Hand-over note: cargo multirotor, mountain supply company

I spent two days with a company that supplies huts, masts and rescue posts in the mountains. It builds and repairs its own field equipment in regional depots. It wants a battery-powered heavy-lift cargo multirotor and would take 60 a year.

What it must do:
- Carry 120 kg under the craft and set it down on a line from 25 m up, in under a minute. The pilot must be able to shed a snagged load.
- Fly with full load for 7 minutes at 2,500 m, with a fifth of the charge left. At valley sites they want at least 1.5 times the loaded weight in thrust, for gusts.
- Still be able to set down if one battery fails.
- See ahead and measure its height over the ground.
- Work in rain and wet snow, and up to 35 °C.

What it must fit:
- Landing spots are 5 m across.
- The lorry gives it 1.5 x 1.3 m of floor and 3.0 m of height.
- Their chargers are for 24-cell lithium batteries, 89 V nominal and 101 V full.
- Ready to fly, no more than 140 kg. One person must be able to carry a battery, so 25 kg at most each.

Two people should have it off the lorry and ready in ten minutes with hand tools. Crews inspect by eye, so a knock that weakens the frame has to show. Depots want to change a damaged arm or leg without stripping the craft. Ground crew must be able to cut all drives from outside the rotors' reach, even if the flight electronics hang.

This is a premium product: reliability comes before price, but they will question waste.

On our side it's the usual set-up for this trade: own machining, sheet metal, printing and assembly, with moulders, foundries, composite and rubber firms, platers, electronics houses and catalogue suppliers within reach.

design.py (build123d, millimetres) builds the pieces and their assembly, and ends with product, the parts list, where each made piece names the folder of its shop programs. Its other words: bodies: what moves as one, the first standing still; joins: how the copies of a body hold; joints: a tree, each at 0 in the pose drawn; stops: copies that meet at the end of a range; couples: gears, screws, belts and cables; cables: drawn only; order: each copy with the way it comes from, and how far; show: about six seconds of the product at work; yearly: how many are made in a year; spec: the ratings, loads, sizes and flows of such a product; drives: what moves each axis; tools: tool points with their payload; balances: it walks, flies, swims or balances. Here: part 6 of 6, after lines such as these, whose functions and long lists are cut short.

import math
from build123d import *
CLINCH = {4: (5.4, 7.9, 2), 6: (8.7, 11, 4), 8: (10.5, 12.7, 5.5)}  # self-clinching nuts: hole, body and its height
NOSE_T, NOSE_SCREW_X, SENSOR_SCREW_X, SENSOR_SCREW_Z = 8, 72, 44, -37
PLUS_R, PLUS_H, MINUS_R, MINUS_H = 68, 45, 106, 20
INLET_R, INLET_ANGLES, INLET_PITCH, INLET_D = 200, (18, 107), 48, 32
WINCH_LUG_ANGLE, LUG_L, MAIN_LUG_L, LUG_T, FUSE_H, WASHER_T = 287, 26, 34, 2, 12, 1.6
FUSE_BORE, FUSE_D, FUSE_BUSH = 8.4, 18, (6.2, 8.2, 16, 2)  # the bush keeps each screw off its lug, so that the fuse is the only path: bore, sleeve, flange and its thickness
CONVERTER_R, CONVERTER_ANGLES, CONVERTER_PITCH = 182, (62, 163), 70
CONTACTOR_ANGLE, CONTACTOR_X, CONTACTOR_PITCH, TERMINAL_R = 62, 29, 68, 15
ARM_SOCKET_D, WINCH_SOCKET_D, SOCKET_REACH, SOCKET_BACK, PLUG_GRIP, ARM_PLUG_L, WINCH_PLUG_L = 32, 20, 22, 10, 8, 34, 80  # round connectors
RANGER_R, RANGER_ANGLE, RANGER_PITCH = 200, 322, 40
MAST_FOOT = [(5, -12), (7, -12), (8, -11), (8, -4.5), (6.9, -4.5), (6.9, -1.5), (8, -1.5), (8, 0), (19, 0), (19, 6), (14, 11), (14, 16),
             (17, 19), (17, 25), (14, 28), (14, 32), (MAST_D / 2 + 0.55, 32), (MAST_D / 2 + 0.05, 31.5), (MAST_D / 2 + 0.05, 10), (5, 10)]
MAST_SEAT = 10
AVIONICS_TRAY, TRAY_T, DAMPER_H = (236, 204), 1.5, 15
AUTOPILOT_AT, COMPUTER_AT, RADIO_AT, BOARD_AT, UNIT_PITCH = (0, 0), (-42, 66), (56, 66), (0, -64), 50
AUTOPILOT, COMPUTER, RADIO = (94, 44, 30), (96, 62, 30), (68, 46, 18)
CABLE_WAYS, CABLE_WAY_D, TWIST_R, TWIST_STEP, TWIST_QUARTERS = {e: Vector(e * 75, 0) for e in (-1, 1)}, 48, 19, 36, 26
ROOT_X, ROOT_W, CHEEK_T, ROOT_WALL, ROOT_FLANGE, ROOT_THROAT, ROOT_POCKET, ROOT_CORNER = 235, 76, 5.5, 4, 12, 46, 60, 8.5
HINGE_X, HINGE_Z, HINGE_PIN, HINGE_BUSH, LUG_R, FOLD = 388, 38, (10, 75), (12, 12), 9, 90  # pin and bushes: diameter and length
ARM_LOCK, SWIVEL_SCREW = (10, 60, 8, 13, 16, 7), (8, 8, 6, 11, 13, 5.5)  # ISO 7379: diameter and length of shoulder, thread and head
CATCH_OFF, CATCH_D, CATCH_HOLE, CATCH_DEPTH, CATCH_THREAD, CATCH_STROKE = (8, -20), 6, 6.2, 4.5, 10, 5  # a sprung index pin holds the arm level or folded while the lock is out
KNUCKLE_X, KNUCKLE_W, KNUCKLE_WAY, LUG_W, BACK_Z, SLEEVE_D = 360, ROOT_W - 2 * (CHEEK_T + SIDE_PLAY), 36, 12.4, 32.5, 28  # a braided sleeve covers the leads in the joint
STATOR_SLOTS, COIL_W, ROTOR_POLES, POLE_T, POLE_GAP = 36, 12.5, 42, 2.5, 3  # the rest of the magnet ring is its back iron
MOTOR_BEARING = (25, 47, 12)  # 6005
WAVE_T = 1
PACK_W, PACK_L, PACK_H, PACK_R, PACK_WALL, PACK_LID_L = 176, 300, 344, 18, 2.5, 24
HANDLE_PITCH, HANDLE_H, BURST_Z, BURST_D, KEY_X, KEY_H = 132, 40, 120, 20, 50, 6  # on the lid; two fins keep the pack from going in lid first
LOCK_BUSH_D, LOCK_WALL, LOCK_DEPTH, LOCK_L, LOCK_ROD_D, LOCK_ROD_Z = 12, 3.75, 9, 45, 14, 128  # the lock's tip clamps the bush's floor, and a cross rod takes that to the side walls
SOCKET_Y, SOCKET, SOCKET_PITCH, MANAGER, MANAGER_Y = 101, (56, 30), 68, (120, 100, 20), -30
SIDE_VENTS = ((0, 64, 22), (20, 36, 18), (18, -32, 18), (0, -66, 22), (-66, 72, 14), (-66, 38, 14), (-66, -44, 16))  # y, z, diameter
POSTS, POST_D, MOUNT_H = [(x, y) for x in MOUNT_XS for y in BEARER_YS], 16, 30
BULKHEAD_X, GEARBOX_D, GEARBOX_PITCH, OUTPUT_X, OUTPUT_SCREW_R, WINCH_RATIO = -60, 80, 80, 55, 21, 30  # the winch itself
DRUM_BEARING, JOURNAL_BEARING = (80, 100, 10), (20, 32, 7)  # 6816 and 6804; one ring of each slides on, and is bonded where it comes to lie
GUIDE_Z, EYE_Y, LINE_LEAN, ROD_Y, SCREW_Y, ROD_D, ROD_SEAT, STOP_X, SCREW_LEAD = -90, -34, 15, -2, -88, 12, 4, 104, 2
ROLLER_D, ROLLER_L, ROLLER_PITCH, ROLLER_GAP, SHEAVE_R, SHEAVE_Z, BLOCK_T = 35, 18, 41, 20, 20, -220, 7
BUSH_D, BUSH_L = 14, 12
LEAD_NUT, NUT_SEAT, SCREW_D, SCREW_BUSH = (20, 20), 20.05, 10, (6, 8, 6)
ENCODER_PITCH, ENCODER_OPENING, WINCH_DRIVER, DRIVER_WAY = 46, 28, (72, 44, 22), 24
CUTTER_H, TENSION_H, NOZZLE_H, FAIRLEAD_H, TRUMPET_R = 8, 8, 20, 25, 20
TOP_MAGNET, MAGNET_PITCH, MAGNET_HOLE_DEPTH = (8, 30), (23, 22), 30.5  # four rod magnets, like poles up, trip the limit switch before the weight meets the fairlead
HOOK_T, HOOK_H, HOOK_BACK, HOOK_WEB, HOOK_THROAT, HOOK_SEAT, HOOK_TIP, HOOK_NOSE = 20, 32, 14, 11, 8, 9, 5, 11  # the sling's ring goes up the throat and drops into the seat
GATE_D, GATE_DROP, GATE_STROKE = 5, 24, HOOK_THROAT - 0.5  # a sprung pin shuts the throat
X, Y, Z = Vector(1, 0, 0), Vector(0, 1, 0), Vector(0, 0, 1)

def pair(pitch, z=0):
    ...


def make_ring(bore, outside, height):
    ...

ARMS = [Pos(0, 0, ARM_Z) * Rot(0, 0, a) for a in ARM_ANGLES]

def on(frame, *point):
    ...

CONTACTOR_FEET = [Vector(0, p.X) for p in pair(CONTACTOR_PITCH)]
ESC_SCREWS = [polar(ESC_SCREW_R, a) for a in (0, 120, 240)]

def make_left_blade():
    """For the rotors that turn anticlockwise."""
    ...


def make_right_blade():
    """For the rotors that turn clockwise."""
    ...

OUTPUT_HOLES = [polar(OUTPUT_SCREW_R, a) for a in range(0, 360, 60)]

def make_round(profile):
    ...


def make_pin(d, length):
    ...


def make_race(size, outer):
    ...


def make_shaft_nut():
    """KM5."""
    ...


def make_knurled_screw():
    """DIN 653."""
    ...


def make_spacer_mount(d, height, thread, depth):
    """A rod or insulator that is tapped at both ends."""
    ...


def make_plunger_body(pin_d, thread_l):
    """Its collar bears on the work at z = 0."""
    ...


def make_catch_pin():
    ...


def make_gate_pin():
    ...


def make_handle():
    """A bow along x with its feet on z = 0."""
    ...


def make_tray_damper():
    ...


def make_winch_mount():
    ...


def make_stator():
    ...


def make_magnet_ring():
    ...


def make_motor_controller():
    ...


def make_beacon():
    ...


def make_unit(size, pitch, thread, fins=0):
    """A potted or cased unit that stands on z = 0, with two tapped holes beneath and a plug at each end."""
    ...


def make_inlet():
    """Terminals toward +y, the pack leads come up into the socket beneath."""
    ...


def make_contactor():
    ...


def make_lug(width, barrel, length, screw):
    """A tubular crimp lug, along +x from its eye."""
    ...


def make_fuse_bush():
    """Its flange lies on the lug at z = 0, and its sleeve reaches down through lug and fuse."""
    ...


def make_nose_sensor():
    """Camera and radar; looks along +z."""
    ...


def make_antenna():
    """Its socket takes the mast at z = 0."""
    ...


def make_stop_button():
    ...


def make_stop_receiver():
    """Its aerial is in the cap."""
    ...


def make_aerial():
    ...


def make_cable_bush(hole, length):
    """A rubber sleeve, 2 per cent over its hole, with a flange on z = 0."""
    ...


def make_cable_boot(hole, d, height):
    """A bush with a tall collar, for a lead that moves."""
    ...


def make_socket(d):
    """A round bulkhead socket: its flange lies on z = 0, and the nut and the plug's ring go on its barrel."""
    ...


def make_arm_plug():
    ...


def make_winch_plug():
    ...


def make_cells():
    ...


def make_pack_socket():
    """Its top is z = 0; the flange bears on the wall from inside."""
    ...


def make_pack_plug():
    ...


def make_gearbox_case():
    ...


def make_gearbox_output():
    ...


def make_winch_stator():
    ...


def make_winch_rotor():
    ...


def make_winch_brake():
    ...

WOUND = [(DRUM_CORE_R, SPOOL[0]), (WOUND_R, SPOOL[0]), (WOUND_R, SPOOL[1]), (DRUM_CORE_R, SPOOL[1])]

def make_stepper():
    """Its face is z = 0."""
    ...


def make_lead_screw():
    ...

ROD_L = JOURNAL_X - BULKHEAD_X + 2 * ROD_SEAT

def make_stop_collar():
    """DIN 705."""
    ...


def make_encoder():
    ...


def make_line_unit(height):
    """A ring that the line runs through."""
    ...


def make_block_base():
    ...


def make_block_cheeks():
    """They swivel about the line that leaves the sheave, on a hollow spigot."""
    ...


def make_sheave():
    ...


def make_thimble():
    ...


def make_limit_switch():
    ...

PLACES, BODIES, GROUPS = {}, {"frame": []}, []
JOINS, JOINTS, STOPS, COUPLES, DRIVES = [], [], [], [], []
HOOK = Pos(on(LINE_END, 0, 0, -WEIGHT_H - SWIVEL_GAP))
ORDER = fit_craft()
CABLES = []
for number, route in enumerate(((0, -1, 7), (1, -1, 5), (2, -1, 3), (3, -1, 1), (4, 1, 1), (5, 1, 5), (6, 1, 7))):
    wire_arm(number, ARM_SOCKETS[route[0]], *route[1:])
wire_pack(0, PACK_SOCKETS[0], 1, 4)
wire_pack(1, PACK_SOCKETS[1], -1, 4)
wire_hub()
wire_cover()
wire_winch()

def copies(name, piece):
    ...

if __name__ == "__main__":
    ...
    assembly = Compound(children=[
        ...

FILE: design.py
        *copies("Mast bush", make_cable_bush(2 * MAST_FOOT[0][0], MAST_SEAT - MAST_FOOT[0][1])),  # Mast bush
        *copies("Lid bush", make_cable_bush(DRIVER_WAY, 4)),  # Lid bush
        *copies("Knuckle bush", make_cable_bush(KNUCKLE_WAY, 5)),  # Knuckle bush
        *copies("Tray bush", make_cable_bush(CABLE_WAY_D, 5)),  # Tray bush
        *copies("Lid boot", make_cable_boot(WINCH_SOCKET_D, 32, 22)),  # Lid boot
        *copies("Side boot", make_cable_boot(SIDE_VENTS[-1][2], 21, 10)),  # Side boot
        *copies("Top magnet", make_pin(*TOP_MAGNET)),  # Top magnet
        *copies("Guide bush", make_ring(ROD_D + 0.04, BUSH_D, BUSH_L)),  # Guide bush
        *copies("Screw bush", make_ring(SCREW_BUSH[0] + 0.04, *SCREW_BUSH[1:])),  # Screw bush
        *copies("Encoder magnet", make_pin(6, 3)),  # Encoder magnet
        *copies("Motor bearing outer ring", make_race(MOTOR_BEARING, True)),  # Motor bearing outer ring
        *copies("Motor bearing inner ring", make_race(MOTOR_BEARING, False)),  # Motor bearing inner ring
        *copies("Journal bearing outer ring", make_race(JOURNAL_BEARING, True)),  # Journal bearing outer ring
        *copies("Journal bearing inner ring", make_race(JOURNAL_BEARING, False)),  # Journal bearing inner ring
        *copies("Drum bearing outer ring", make_race(DRUM_BEARING, True)),  # Drum bearing outer ring
        *copies("Drum bearing inner ring", make_race(DRUM_BEARING, False)),  # Drum bearing inner ring
        *copies("Wave washer", make_ring(41, 46.5, WAVE_T)),  # Wave washer
        *copies("Shaft nut", make_shaft_nut()),  # Shaft nut
        *copies("Hinge bush", make_ring(HINGE_PIN[0] + 0.03, *HINGE_BUSH)),  # Hinge bush
        *copies("Pack lock", make_knurled_screw()),  # Pack lock
        *copies("Catch body", make_plunger_body(CATCH_D, CHEEK_T - 0.5)),  # Catch body
        *copies("Catch pin", make_catch_pin()),  # Catch pin
        *copies("Gate body", make_plunger_body(GATE_D, HOOK_NOSE - 0.5)),  # Gate body
        *copies("Gate pin", make_gate_pin()),  # Gate pin
        *copies("Handle", make_handle()),  # Handle
        *copies("Burst vent", make_round([(0, -6), (BURST_D / 2, -6), (BURST_D / 2, 0), (14, 0), (14, 5, 2), (0, 5)])),  # Burst vent
        *copies("Thimble", make_thimble()),  # Thimble
        *copies("Roller sleeve", make_ring(6.1, 10, ROLLER_GAP)),  # Roller sleeve
        *copies("Roller", make_ring(10.06, ROLLER_D, ROLLER_L)),  # Roller
        *copies("Block base", make_block_base()),  # Block base
        *copies("Block cheeks", make_block_cheeks()),  # Block cheeks
        *copies("Sheave", make_sheave()),  # Sheave
        *copies("Stop collar", make_stop_collar()),  # Stop collar
        *copies("Guide rod", make_spacer_mount(ROD_D, ROD_L, 6, 14)),  # Guide rod
        *copies("Short insulator", make_spacer_mount(18, MINUS_H, 5, 8.5)),  # Short insulator
        *copies("Long insulator", make_spacer_mount(18, PLUS_H, 5, 8.5)),  # Long insulator
        *copies("Tray damper", make_tray_damper()),  # Tray damper
        *copies("Winch mount", make_winch_mount()),  # Winch mount
        *copies("Lug", make_lug(13, 10, LUG_L, 6)),  # Lug
        *copies("Fuse lug", make_lug(16, 10, LUG_L, 8)),  # Fuse lug
        *copies("Main lug", make_lug(18, 15, MAIN_LUG_L, 8)),  # Main lug
        *copies("Arm fuse", make_ring(FUSE_BORE, FUSE_D, FUSE_H)),  # Arm fuse
        *copies("Winch fuse", make_ring(FUSE_BORE, FUSE_D, FUSE_H)),  # Winch fuse
        *copies("Fuse bush", make_fuse_bush()),  # Fuse bush
        *copies("Arm socket", make_socket(ARM_SOCKET_D)),  # Arm socket
        *copies("Arm plug", make_arm_plug()),  # Arm plug
        *copies("Stator", make_stator()),  # Stator
        *copies("Magnet ring", make_magnet_ring()),  # Magnet ring
        *copies("Left blade", make_left_blade()),  # Left blade
        *copies("Right blade", make_right_blade()),  # Right blade
        *copies("Motor controller", make_motor_controller()),  # Motor controller
        *copies("Beacon", make_beacon()),  # Beacon
        *copies("Power inlet", make_inlet()),  # Power inlet
        *copies("Contactor", make_contactor()),  # Contactor
        *copies("Converter", make_unit((84, 44, 22), CONVERTER_PITCH, 4, 6)),  # Converter
        *copies("Rangefinder", make_unit((52, 30, 26), RANGER_PITCH, 4)),  # Rangefinder
        *copies("Nose sensor", make_nose_sensor()),  # Nose sensor
        *copies("Flight controller", make_unit(AUTOPILOT, UNIT_PITCH, 3)),  # Flight controller
        *copies("Mission computer", make_unit(COMPUTER, UNIT_PITCH, 3, 8)),  # Mission computer
        *copies("Radio", make_unit(RADIO, UNIT_PITCH, 3, 5)),  # Radio
        *copies("Antenna", make_antenna()),  # Antenna
        *copies("Stop button", make_stop_button()),  # Stop button
        *copies("Stop receiver", make_stop_receiver()),  # Stop receiver
        *copies("Aerial", make_aerial()),  # Aerial
        *copies("Winch plug", make_winch_plug()),  # Winch plug
        *copies("Winch socket", make_socket(WINCH_SOCKET_D)),  # Winch socket
        *copies("Winch driver", make_unit(WINCH_DRIVER, UNIT_PITCH, 4, 6)),  # Winch driver
        *copies("Gearbox case", make_gearbox_case()),  # Gearbox case
        *copies("Gearbox output", make_gearbox_output()),  # Gearbox output
        *copies("Winch stator", make_winch_stator()),  # Winch stator
        *copies("Winch rotor", make_winch_rotor()),  # Winch rotor
        *copies("Winch brake", make_winch_brake()),  # Winch brake
        *copies("Line", make_round(WOUND)),  # Line
        *copies("Stepper", make_stepper()),  # Stepper
        *copies("Lead screw", make_lead_screw()),  # Lead screw
        *copies("Lead nut", make_ring(SCREW_D + 0.05, *LEAD_NUT)),  # Lead nut
        *copies("Encoder", make_encoder()),  # Encoder
        *copies("Line cutter", make_line_unit(CUTTER_H)),  # Line cutter
        *copies("Tension sensor", make_line_unit(TENSION_H)),  # Tension sensor
        *copies("Limit switch", make_limit_switch()),  # Limit switch
        *copies("Cells", make_cells()),  # Cells
        *copies("Pack manager", make_unit(MANAGER, UNIT_PITCH, 3, 8)),  # Pack manager
        *copies("Pack socket", make_pack_socket()),  # Pack socket
        *copies("Pack plug", make_pack_plug()),  # Pack plug
    ])

ALU, ALU_HARD, ALU_SHEET = "aluminium 6061-T6", "aluminium 7075-T6", "aluminium 5052-H32"
BLACK, CARBON, GREY, BARE = "#232325 anodised", "#1b1b1d anodised", "#707175 paint", "aluminium"
BLACK_PLASTIC, CARBON_PLASTIC, BLADE_GREY, BRIGHT, DARK = "#1e1e20 plastic", "#1b1b1d plastic", "#38383b plastic", "stainless steel", "blackened steel"
ROTOR_MOTOR = f"frameless brushless outrunner motor 194 x 20, {STATOR_SLOTS} slots, {ROTOR_POLES} poles, 120 V, 24 N m, 38 N m peak, 40 rpm/V, class H"

CARBON_BLADE = "48 inch folding propeller blade, continuous carbon fibre and epoxy on a foam core under a clear unpainted glass ply, bushed eye 14 x 12, balanced in pairs, 3600 rpm"
GEARMOTOR = "planetary gearbox size 80, 30:1, 120 N m, 190 N m peak, with brushless motor 120 V 1 kW and spring-applied brake 6 N m"
TRAVERSE = "NEMA 23 closed-loop stepper motor 36 V 3 A 1 N m with absolute multi-turn encoder, ball screw 10x2 and nut"
PLUNGER = "sprung mini index plunger M10 for thin walls, with a 6 mm pin and a pull knob"
GATE = "sprung index plunger M10 with a 5 mm pin, long stroke and a pull rod"
GUIDE_ROLLER = "aluminium guide roller 35 x 18 on two sealed ball bearings, bore 6, 1.2 kN"
LEAD_BLOCK = "swivelling lead block with a hollow spigot and a 40 mm ball-bearing sheave, 4 kN"
MAIN_RATING, ARM_POLES = "125 V 500 A, 900 A for 30 s", "keyed and sealed, 2 poles 125 V 150 A and 4 signal pins"
PITCH = {3: 0.5, 4: 0.7, 5: 0.8, 6: 1, 8: 1.25, 10: 1.5}


def thread(d, pitch, start, end, male=False):
    return {"male": male, "d": d, "pitch": pitch, "from": start, "to": end}


def tapped(points, d, depth=8):
    return [thread(d, PITCH[d], p, p + Z * depth) for p in points]


def both_ends(d, height, depth):
    return tapped([Vector()], d, depth) + [thread(d, PITCH[d], (0, 0, height), (0, 0, height - depth))]


def socket_thread(d):
    return [thread(d, 1.5, (0, 0, 0), (0, 0, -SOCKET_REACH), True)]


def plug_thread(d):
    return [thread(d, 1.5, (0, 0, PLUG_GRIP), (0, 0, 0))]


def shoulder_thread(d, length, thread_d, thread_l, *head):
    return [thread(thread_d, PITCH[thread_d], (0, 0, -length), (0, 0, -length - thread_l), True)]


def plunger_thread(length):
    return [thread(CATCH_THREAD, PITCH[CATCH_THREAD], (0, 0, 0), (0, 0, -length), True)]


def made(folder, material, finish, **words):
    return {"folder": folder, "material": material, "finish": finish, **words}


def bought(name, finish, grams=None, threads=None, **words):
    return {"bought": name, "finish": finish, **({"grams": grams} if grams else {}), **({"threads": threads} if threads else {}), **words}


def spin(turns):
    return {f"rotor {k + 1}": 360 * turns for k in range(len(ARMS))}


product = {
    "name": "Heavy-lift cargo multirotor",
    "yearly": 60,
    "pieces": {
        "Lower plate": made("lower_plate", ALU_HARD, CARBON),
        "Upper plate": made("upper_plate", ALU_HARD, CARBON),
        "Narrow wall": made("narrow_wall", "phenolic laminate", CARBON_PLASTIC),
        "Wide wall": made("wide_wall", "phenolic laminate", CARBON_PLASTIC),
        "Nose bracket": made("nose_bracket", ALU, BLACK),
        "Nose pane": made("nose_pane", "phenolic laminate", CARBON_PLASTIC),
        "Throat plate": made("throat_plate", "phenolic laminate", CARBON_PLASTIC),
        "Standoff": made("standoff", ALU, BLACK),
        "Column": made("column", ALU, BLACK),
        "Minus busbar": made("minus_busbar", "copper", "black paint"),
        "Plus busbar": made("plus_busbar", "copper", "red paint"),
        "Cover frame": made("cover_frame", "PA12", BLACK_PLASTIC),
        "End panel": made("end_panel", ALU_SHEET, GREY),
        "Side panel": made("side_panel", ALU_SHEET, GREY),
        "Corner panel": made("corner_panel", ALU_SHEET, GREY),
        "Cover lug": made("cover_lug", ALU, BARE),
        "Cover gasket": made("cover_gasket", "foam", "black rubber"),
        "Lid gasket": made("lid_gasket", "foam", "black rubber"),
        "Cover lid": made("cover_lid", ALU_HARD, GREY),
        "Mast foot": made("mast_foot", ALU, BLACK),
        "Mast": made("mast", ALU, CARBON),
        "Avionics tray": made("avionics_tray", ALU_SHEET, BARE),
        "Signal board": made("signal_board", "FR4", "green plastic"),
        "Root bracket": made("root_bracket", ALU_HARD, BLACK),
        "Knuckle": made("knuckle", ALU_HARD, BLACK),
        "Arm tube": made("arm_tube", ALU_HARD, CARBON),
        "Pod collar": made("pod_collar", ALU, BLACK),
        "Pod housing": made("pod_housing", ALU, BLACK),
        "Motor base": made("motor_base", ALU, BLACK),
        "Motor shaft": made("motor_shaft", "alloy steel 42CrMo4", "blackened steel"),
        "Bearing spacer": made("bearing_spacer", ALU_HARD, BARE),
        "Bell": made("bell", ALU, BLACK),
        "Fan": made("fan", "PA6", BLACK_PLASTIC),
        "Controller cup": made("controller_cup", ALU, BLACK),
        "Rotor hub": made("rotor_hub", ALU_HARD, BLACK),
        "Rotor strap": made("rotor_strap", ALU_HARD, BLACK),
        "Blade bush": made("blade_bush", "stainless steel 303", "stainless steel"),
        "Blade washer": made("blade_washer", "acetal (POM)", BLACK_PLASTIC),
        "Skid tee": made("skid_tee", ALU, BLACK),
        "Leg socket": made("leg_socket", ALU, BLACK),
        "Leg bracket": made("leg_bracket", ALU_HARD, BLACK),
        "Brace tee": made("brace_tee", ALU, BLACK),
        "Rail tee": made("rail_tee", ALU, BLACK),
        "Tie tee": made("tie_tee", ALU, BLACK),
        "Leg": made("leg", ALU, CARBON),
        "Left leg": made("left_leg", ALU, CARBON),
        "Skid": made("skid", ALU, CARBON),
        "Brace": made("brace", ALU, CARBON),
        "Tie": made("tie", ALU, CARBON),
        "Rail": made("rail", ALU, CARBON),
        "Band clamp": made("band_clamp", ALU, BLACK),
        "Skid cap": made("skid_cap", "rubber EPDM", "black rubber"),
        "Lead clip": made("lead_clip", "PA12", BLACK_PLASTIC),
        "Cradle": made("cradle", ALU_SHEET, BLACK),
        "Strap": made("strap", ALU_SHEET, BLACK),
        "Strap pad": made("strap_pad", ALU, BLACK),
        "Lock plate": made("lock_plate", ALU_SHEET, BLACK),
        "Latch plate": made("latch_plate", ALU_SHEET, BLACK),
        "Band": made("band", ALU_SHEET, BLACK),
        "Rim band": made("rim_band", ALU_SHEET, BLACK),
        "Pack stop": made("pack_stop", ALU_SHEET, BLACK),
        "Cradle bar": made("cradle_bar", ALU, BLACK),
        "Strap bar": made("strap_bar", ALU, BLACK),
        "Pack case": made("pack_case", "PC-ABS V0", BLACK_PLASTIC),
        "Pack lid": made("pack_lid", "PC-ABS V0", BLACK_PLASTIC),
        "Lock bush": made("lock_bush", ALU, BLACK),
        "Lock rod": made("lock_rod", ALU_HARD, BLACK),
        "Cell pad": made("cell_pad", "foam", "dark grey plastic"),
        "Gauge window": made("gauge_window", "acrylic", "clear"),
        "Gauge button": made("gauge_button", "rubber CR", "grey rubber"),
        "Gauge board": made("gauge_board", "FR4", BLACK_PLASTIC),
        "Winch lid": made("winch_lid", ALU_SHEET, BLACK),
        "Bearer": made("bearer", ALU_HARD, BARE),
        "Side plate": made("side_plate", ALU, BARE),
        "Bulkhead": made("bulkhead", ALU, BARE),
        "Drum": made("drum", ALU, BARE),
        "Line guide": made("line_guide", ALU, BLACK),
        "Wrap": made("wrap", ALU_SHEET, BARE),
        "Hatch": made("hatch", ALU_SHEET, BARE),
        "Cleat": made("cleat", "PA12", BLACK_PLASTIC),
        "Dome": made("dome", "PA12", BLACK_PLASTIC),
        "Skirt": made("skirt", "PA12", BLACK_PLASTIC),
        "Winch tray": made("winch_tray", "PA12", BLACK_PLASTIC),
        "Corner fitting": made("corner_fitting", ALU, BARE),
        "Ear plate": made("ear_plate", ALU_SHEET, BARE),
        "Nozzle": made("nozzle", ALU, BARE, threads=[thread(16, 2, (0, 0, -NOZZLE_H), (0, 0, 0))]),
        "Fairlead": made("fairlead", ALU, BLACK, threads=[thread(16, 2, (0, 0, 14), (0, 0, 4), True)]),
        "Line weight": made("line_weight", "stainless steel 303", "blackened steel"),
        "Cargo hook": made("cargo_hook", ALU_HARD, BLACK),
        "Post": made("post", ALU_HARD, BLACK),
        "Tee screw": bought("ISO7380 M3x6", DARK),
        "Band screw": bought("ISO7380 M5x12", DARK),
        "Strap screw": bought("ISO7380 M5x20", DARK),
        "Plate screw": bought("ISO7380 M6x14", BRIGHT),
        "Unit screw": bought("ISO7380 M4x8", BRIGHT),
        "Busbar screw": bought("ISO7380 M5x10", BRIGHT),
        "Lug screw": bought("ISO7380 M6x10", BRIGHT),
        "Terminal screw": bought("ISO4762 M8x16", BRIGHT),
        "Sensor screw": bought("ISO4762 M4x16", BRIGHT),
        "Nose screw": bought("ISO4762 M4x12", BRIGHT),
        "Avionics screw": bought("ISO7380 M3x8", BRIGHT),
        "Panel screw": bought("TAPPING 2.9x9.5", BRIGHT),
        "Cover screw": bought("ISO4762 M4x18", BRIGHT),
        "Cover lug screw": bought("TAPPING 4.2x13", BRIGHT),
        "Rotor screw": bought("ISO7380 M6x45", DARK),
        "Blade bolt": bought("ISO7380 M10x35", BRIGHT),
        "Cup screw": bought("ISO7380 M4x10", BRIGHT),
        "Collar screw": bought("ISO4762 M6x16", BRIGHT),
        "Motor screw": bought("ISO4762 M6x25", DARK),
        "Key screw": bought("ISO7380 M5x12", BRIGHT),
        "Clamp screw": bought("ISO4762 M5x20", BRIGHT),
        "Arm lock": bought("shoulder screw ISO 7379 10x60, M8", DARK, 50, shoulder_thread(*ARM_LOCK)),
        "Pack screw": bought("ISO7380 M4x8", DARK),
        "Gauge screw": bought("TAPPING 2.9x9.5", BRIGHT),
        "Gearbox screw": bought("ISO4762 M6x18", BRIGHT),
        "Stepper screw": bought("ISO4762 M5x12", BRIGHT),
        "Bearer screw": bought("ISO7380 M6x20", BRIGHT),
        "Hanger screw": bought("ISO7380 M5x25", BRIGHT),
        "Lid screw": bought("ISO7380 M5x12", BRIGHT),
        "Frame screw": bought("ISO7380 M5x16", BRIGHT),
        "Encoder screw": bought("ISO7380 M3x10", BRIGHT),
        "Case screw": bought("ISO7380 M4x8", BRIGHT),
        "Nozzle screw": bought("ISO4762 M4x35", BRIGHT),
        "Tray screw": bought("ISO4762 M5x16", BRIGHT),
        "Fitting screw": bought("ISO4762 M5x12", BRIGHT),
        "Post screw": bought("ISO4762 M8x120", BRIGHT),
        "Leg bracket screw": bought("ISO7380 M8x16", BRIGHT),
        "Leg socket screw": bought("ISO4762 M6x20", BRIGHT),
        "Fuse screw": bought("ISO7380 M6x25", BRIGHT),
        "Roller screw": bought("ISO7380 M6x35", BRIGHT),
        "Thimble screw": bought("ISO4762 M6x25", BRIGHT),
        "Swivel screw": bought("shoulder screw ISO 7379 8x8, M6", BRIGHT, 11, shoulder_thread(*SWIVEL_SCREW)),
        "Cleat screw": bought("TAPPING 4.2x13", BRIGHT),
        "Handle screw": bought("ISO7380 M6x14", BRIGHT),
        "Set screw": bought("ISO4026 M6x8", DARK),
        "Long stud": bought("STUD M5x20", BRIGHT),
        "Short stud": bought("STUD M5x12", BRIGHT),
        "Cradle nut": bought("ISO7040 M5", DARK),
        "Fuse washer": bought("ISO7089 M6", BRIGHT),
        "Terminal washer": bought("ISO7089 M8", BRIGHT),
        "Lid nut": bought("ISO4035 M16x1.5", BRIGHT),
        "Socket nut": bought("ISO4035 M20x1.5", BRIGHT),
        "Arm socket nut": bought("polyamide lock nut M32x1.5", BLACK_PLASTIC, 5, [thread(32, 1.5, (0, 0, 0), (0, 0, 7))]),
        "Aerial nut": bought("ISO7040 M8", BRIGHT),
        "Clinch nut": bought("CLINCH M4", BRIGHT),
        "Busbar nut": bought("CLINCH M6", BRIGHT),
        "Main nut": bought("self-clinching nut M8", BRIGHT, 4, [thread(8, 1.25, (0, 0, -0.9), (0, 0, CLINCH[8][2]))]),
        "Dowel": bought("ISO2338 6x12", BRIGHT),
        "Hinge pin": bought("hardened dowel pin ISO 8734 10x75, stainless", DARK, 46, material="stainless steel 420"),
        "Blade spring": bought("disc spring DIN 2093 C28, 28 x 14.2 x 0.8, free height 1.8, 680 N as fitted", DARK, 3, material="spring steel"),
        "Board post": bought("STANDOFF M3x8", BRIGHT),
        "Cover insert": bought("INSERT M4x6", "brass"),
        "Pack insert": bought("INSERT M4x4", "brass"),
        "Tray insert": bought("INSERT M5x8", "brass"),
        "Pod bush": bought("long rubber cable bush for a 24 mm hole", "black rubber", material="rubber EPDM"),
        "Vent bush": bought("rubber cable bush for an 18 mm hole", "black rubber", material="rubber EPDM"),
        "Mast bush": bought("long rubber cable bush for a 10 mm hole", "black rubber", material="rubber EPDM"),
        "Lid bush": bought("rubber cable bush for a 24 mm hole", "black rubber", material="rubber EPDM"),
        "Knuckle bush": bought("rubber cable bush for a 36 mm hole", "black rubber", material="rubber EPDM"),
        "Tray bush": bought("rubber cable bush for a 48 mm hole", "black rubber", material="rubber EPDM"),
        "Lid boot": bought("rubber cable boot for a 20 mm hole", "grey rubber", material="rubber EPDM"),
        "Side boot": bought("rubber cable boot for a 16 mm hole", "black rubber", material="rubber EPDM"),
        "Top magnet": bought("neodymium rod magnet 8 x 30, N42, epoxy coated", BLACK_PLASTIC, 11),
        "Guide bush": bought("plain bush ISO 3547 12x14x12, PTFE lined", "bronze", 3),
        "Screw bush": bought("plain bush ISO 3547 6x8x6, PTFE lined", "bronze", 1),
        "Encoder magnet": bought("MAGNET 6x3", BRIGHT),
        "Motor bearing outer ring": bought("BEARING 6005", BRIGHT, 55),
        "Motor bearing inner ring": bought("BEARING 6005", BRIGHT, 25),
        "Journal bearing outer ring": bought("BEARING 6804", BRIGHT, 12),
        "Journal bearing inner ring": bought("BEARING 6804", BRIGHT, 6),
        "Drum bearing outer ring": bought("ball bearing 6816-2RS 80x100x10", BRIGHT, 100),
        "Drum bearing inner ring": bought("ball bearing 6816-2RS 80x100x10", BRIGHT, 50),
        "Wave washer": bought("wave spring washer for a 47 mm bearing, 250 N", BRIGHT, 2, material="spring steel"),
        "Shaft nut": bought("shaft lock nut KM5 M25x1.5, self-locking", BRIGHT, 28, [thread(25, 1.5, (0, 0, 0), (0, 0, 7))]),
        "Hinge bush": bought("plain bush ISO 3547 10x12x12, PTFE lined", "bronze", 3),
        "Pack lock": bought("flat knurled screw DIN 653 M8x45", DARK, 48, [thread(8, 1.25, (0, 0, 0), (0, 0, -LOCK_L), True)]),
        "Catch body": bought(PLUNGER, DARK, 5, plunger_thread(CHEEK_T - 0.5)),
        "Catch pin": bought(PLUNGER, DARK, 7),
        "Gate body": bought(GATE, BRIGHT, 8, plunger_thread(HOOK_NOSE - 0.5)),
        "Gate pin": bought(GATE, BRIGHT, 6),
        "Handle": bought("polyamide bow handle, 132 centres, M6, 1000 N", BLACK_PLASTIC, 52, tapped(pair(HANDLE_PITCH), 6, 12)),
        "Burst vent": bought("battery breather with burst membrane for a 20 mm hole, IP67", BLACK_PLASTIC, 5),
        "Thimble": bought("solid aluminium thimble for 5 mm rope", BARE, 6),
        "Roller sleeve": bought(GUIDE_ROLLER, BRIGHT, 8),
        "Roller": bought(GUIDE_ROLLER, BARE, 50),
        "Block base": bought(LEAD_BLOCK, BLACK, 35),
        "Block cheeks": bought(LEAD_BLOCK, BRIGHT, 40),
        "Sheave": bought(LEAD_BLOCK, BLACK, 35),
        "Stop collar": bought("shaft collar DIN 705 A12", BRIGHT, 24, [thread(6, 1, (0, 11, 6), (0, 6, 6))]),
        "Guide rod": bought("hardened linear shaft 12 h6 x 223, ends tapped M6", "chrome", 192, both_ends(6, ROD_L, 14)),
        "Short insulator": bought("standoff insulator M5 x 20, 600 V", "red plastic", 10, both_ends(5, MINUS_H, 8.5), material="bakelite"),
        "Long insulator": bought("standoff insulator M5 x 45, 600 V", "red plastic", 20, both_ends(5, PLUS_H, 8.5), material="bakelite"),
        "Tray damper": bought("silicone vibration mount 15 x 15 M4", "blue plastic", 6, [thread(4, 0.7, (0, 0, 0), (0, 0, -6), True), thread(4, 0.7, (0, 0, DAMPER_H), (0, 0, DAMPER_H - 7))]),
        "Winch mount": bought("fail-safe cup mount 48 x 30 M8, 1500 N", BRIGHT, 110, [thread(8, 1.25, (0, 0, 0), (0, 0, -16), True), thread(8, 1.25, (0, 0, MOUNT_H), (0, 0, MOUNT_H - 14))]),
        "Lug": bought("cable lug 16 mm2 M6", "tin", 8, material="copper"),
        "Fuse lug": bought("cable lug 16 mm2 M8", "tin", 9, material="copper"),
        "Main lug": bought("cable lug 50 mm2 M8", "tin", 24, material="copper"),
        "Arm fuse": bought("stud-mount fuse 150 A 125 V, bore 8.4", "white plastic", 12),
        "Winch fuse": bought("stud-mount fuse 30 A 125 V, bore 8.4", "white plastic", 12),
        "Fuse bush": bought("insulating shoulder bush for M6, sleeve 8.2 x 13, flange 16 x 2", "#b08a4a plastic", material="PPS-GF40"),
        "Arm socket": bought(f"bulkhead socket M32, {ARM_POLES}", BLACK_PLASTIC, 38, socket_thread(ARM_SOCKET_D)),
        "Arm plug": bought(f"plug with coupling ring M32, {ARM_POLES}", BLACK_PLASTIC, 42, plug_thread(ARM_SOCKET_D)),
        "Stator": bought(ROTOR_MOTOR, "copper", 1370),
        "Magnet ring": bought(ROTOR_MOTOR, "steel", 600),
        "Left blade": bought(f"{CARBON_BLADE}, anticlockwise", BLADE_GREY, 210),
        "Right blade": bought(f"{CARBON_BLADE}, clockwise", BLADE_GREY, 210),
        "Motor controller": bought("potted FOC motor controller 120 V 100 A, 180 A peak, isolated PWM input", BLACK_PLASTIC, 320, tapped(ESC_SCREWS, 4)),
        "Beacon": bought("LED navigation lamp M12, 12 V 1 W", "#2a2a2c plastic", 12, [thread(12, 1.75, (0, 0, 0), (0, 0, 10), True)]),
        "Power inlet": bought(f"keyed bulkhead power inlet with a 3 A fused tap, 2 poles, data and interlock, {MAIN_RATING}", "orange plastic", 190, tapped(pair(INLET_PITCH), 4)),
        "Contactor": bought(f"sealed DC contactor with pre-charge relay and auxiliary contact, {MAIN_RATING}, coil 12 V 4 W", BLACK_PLASTIC, 430,
                            tapped(CONTACTOR_FEET, 5, 10) + [thread(8, 1.25, (0, -TERMINAL_R, PLUS_H), (0, -TERMINAL_R, PLUS_H - 14))]),
        "Converter": bought("isolated DC converter 60-130 V to 12 V 100 W, fused", BARE, 130, tapped(pair(CONVERTER_PITCH), 4)),
        "Rangefinder": bought("laser rangefinder 100 m, 12 V 1 W, CAN", BLACK_PLASTIC, 40, tapped(pair(RANGER_PITCH), 4)),
        "Nose sensor": bought("camera and 77 GHz radar head, 12 V 6 W, CAN and Ethernet", "#101114 plastic", 160, [thread(4, 0.7, (x, SENSOR_SCREW_Z, 0), (x, SENSOR_SCREW_Z, -10)) for x in (-SENSOR_SCREW_X, SENSOR_SCREW_X)]),
        "Flight controller": bought("flight controller with three IMUs, two barometers and two supply inputs, 5 V 4 W", "orange plastic", 90, tapped(pair(UNIT_PITCH), 3)),
        "Mission computer": bought("mission computer 12 V 15 W, CAN and Ethernet", BLACK, 200, tapped(pair(UNIT_PITCH), 3)),
        "Radio": bought("data radio 1.4 GHz with Ethernet and a two-pole stop relay, 12 V 5 W", BARE, 70, tapped(pair(UNIT_PITCH), 3)),
        "Antenna": bought("RTK GNSS antenna and receiver with three-axis compass, 108 mm, 5 V, CAN", "#242426 plastic", 130),
        "Stop button": bought("latching stop button M16, two poles normally closed, 24 V 3 A", "#3a3a3c plastic", 22, [thread(16, 1.5, (0, 0, 0), (0, 0, -12), True)]),
        "Stop receiver": bought("sealed stop receiver M16 with built-in aerial and coded hand transmitter, two bistable relay poles 24 V 3 A that open only on command, 12 V 1 W", BLACK_PLASTIC, 45,
                                [thread(16, 1.5, (0, 0, 0), (0, 0, -12), True)]),
        "Aerial": bought("stub aerial 1.4 GHz M8", BLACK_PLASTIC, 10, [thread(8, 1.25, (0, 0, 0), (0, 0, -13), True)]),
        "Winch plug": bought("keyed plug with coupling ring M20 and boot, 125 V 30 A and data", "#77787a plastic", 70, plug_thread(WINCH_SOCKET_D)),
        "Winch socket": bought("keyed bulkhead socket M20, 125 V 30 A and data", BLACK_PLASTIC, 35, socket_thread(WINCH_SOCKET_D)),
        "Winch driver": bought("winch servo driver 120 V 25 A with brake, stepper and cutter outputs, CAN", BARE, 150, tapped(pair(UNIT_PITCH), 4)),
        "Gearbox case": bought(GEARMOTOR, "steel", 1450),
        "Gearbox output": bought(GEARMOTOR, "steel", 750, [thread(5, 0.8, p + Z * OUTPUT_X, p + Z * (OUTPUT_X - 11)) for p in OUTPUT_HOLES]),
        "Winch stator": bought(GEARMOTOR, BLACK, 750),
        "Winch rotor": bought(GEARMOTOR, "steel", 350),
        "Winch brake": bought(GEARMOTOR, BRIGHT, 480),
        "Line": bought("polyethylene fibre rope 5 mm, 28 m, 24 kN, with a spliced eye", "#2a2a2c plastic", 400),
        "Stepper": bought(TRAVERSE, BLACK, 620),
        "Lead screw": bought(TRAVERSE, BRIGHT, 135),
        "Lead nut": bought(TRAVERSE, BRIGHT, 38),
        "Encoder": bought("magnetic multi-turn encoder 14 bit, 5 V", BLACK_PLASTIC, 20),
        "Line cutter": bought("hot-wire line cutter 12 V 40 W with thermal fuse", BRIGHT, 60),
        "Tension sensor": bought("ring load cell 3 kN for the side force of the lead block, 5 V", BARE, 60),
        "Limit switch": bought("magnetic proximity switch M8, 70 mm, 1 mT, 12 V", BRIGHT, 12),
        "Cells": bought("lithium pouch cell stack 24S 89 V 50 Ah with thermistors", "#8d99a6 plastic", 17500),
        "Pack manager": bought(f"battery management and protection unit 24S with a 630 A fuse, {MAIN_RATING}, in an insulating case, CAN", BLACK_PLASTIC, 480),
        "Pack socket": bought(f"keyed touch-proof battery socket 2 poles, data and bridged interlock, {MAIN_RATING}", BLACK_PLASTIC, 110, tapped(pair(SOCKET_PITCH, -PACK_WALL - 6), 3, 6)),
        "Pack plug": bought(f"keyed touch-proof latching battery plug 2 poles, data and two last-make first-break interlock pins, {MAIN_RATING}", BLACK_PLASTIC, 130),
    },
    "bodies": BODIES,
    "joins": JOINS,
    "joints": JOINTS,
    "stops": STOPS,
    "couples": COUPLES,
    "drives": DRIVES,
    "tools": [{"on": "Cargo hook-1", "at": on(HOOK, 0, 0, -HOOK_WEB - HOOK_THROAT - HOOK_SEAT / 2), "payload_kg": 120}],
    "balances": True,
    "cables": CABLES,
    "order": ORDER,
    "show": [{"move": spin(1), "seconds": 1.5},
             {"move": {**spin(4), "winch": 65, "guide": -5}, "seconds": 1.5, "steady": True},
             {"move": {**spin(8), "winch": 130, "guide": 5}, "seconds": 2, "steady": True},
             {"move": {**spin(10), "winch": 0, "guide": 0}, "seconds": 1.5}],
    "spec": {"grams": 110000, "volts": 89,
             "loads": [{"on": "Rotor hub-1", "newtons": 595, "way": Z}, {"joint": "guide", "newtons": 890}]},  # a rotor's peak thrust; the loaded line's side pull in a climb at that thrust
}
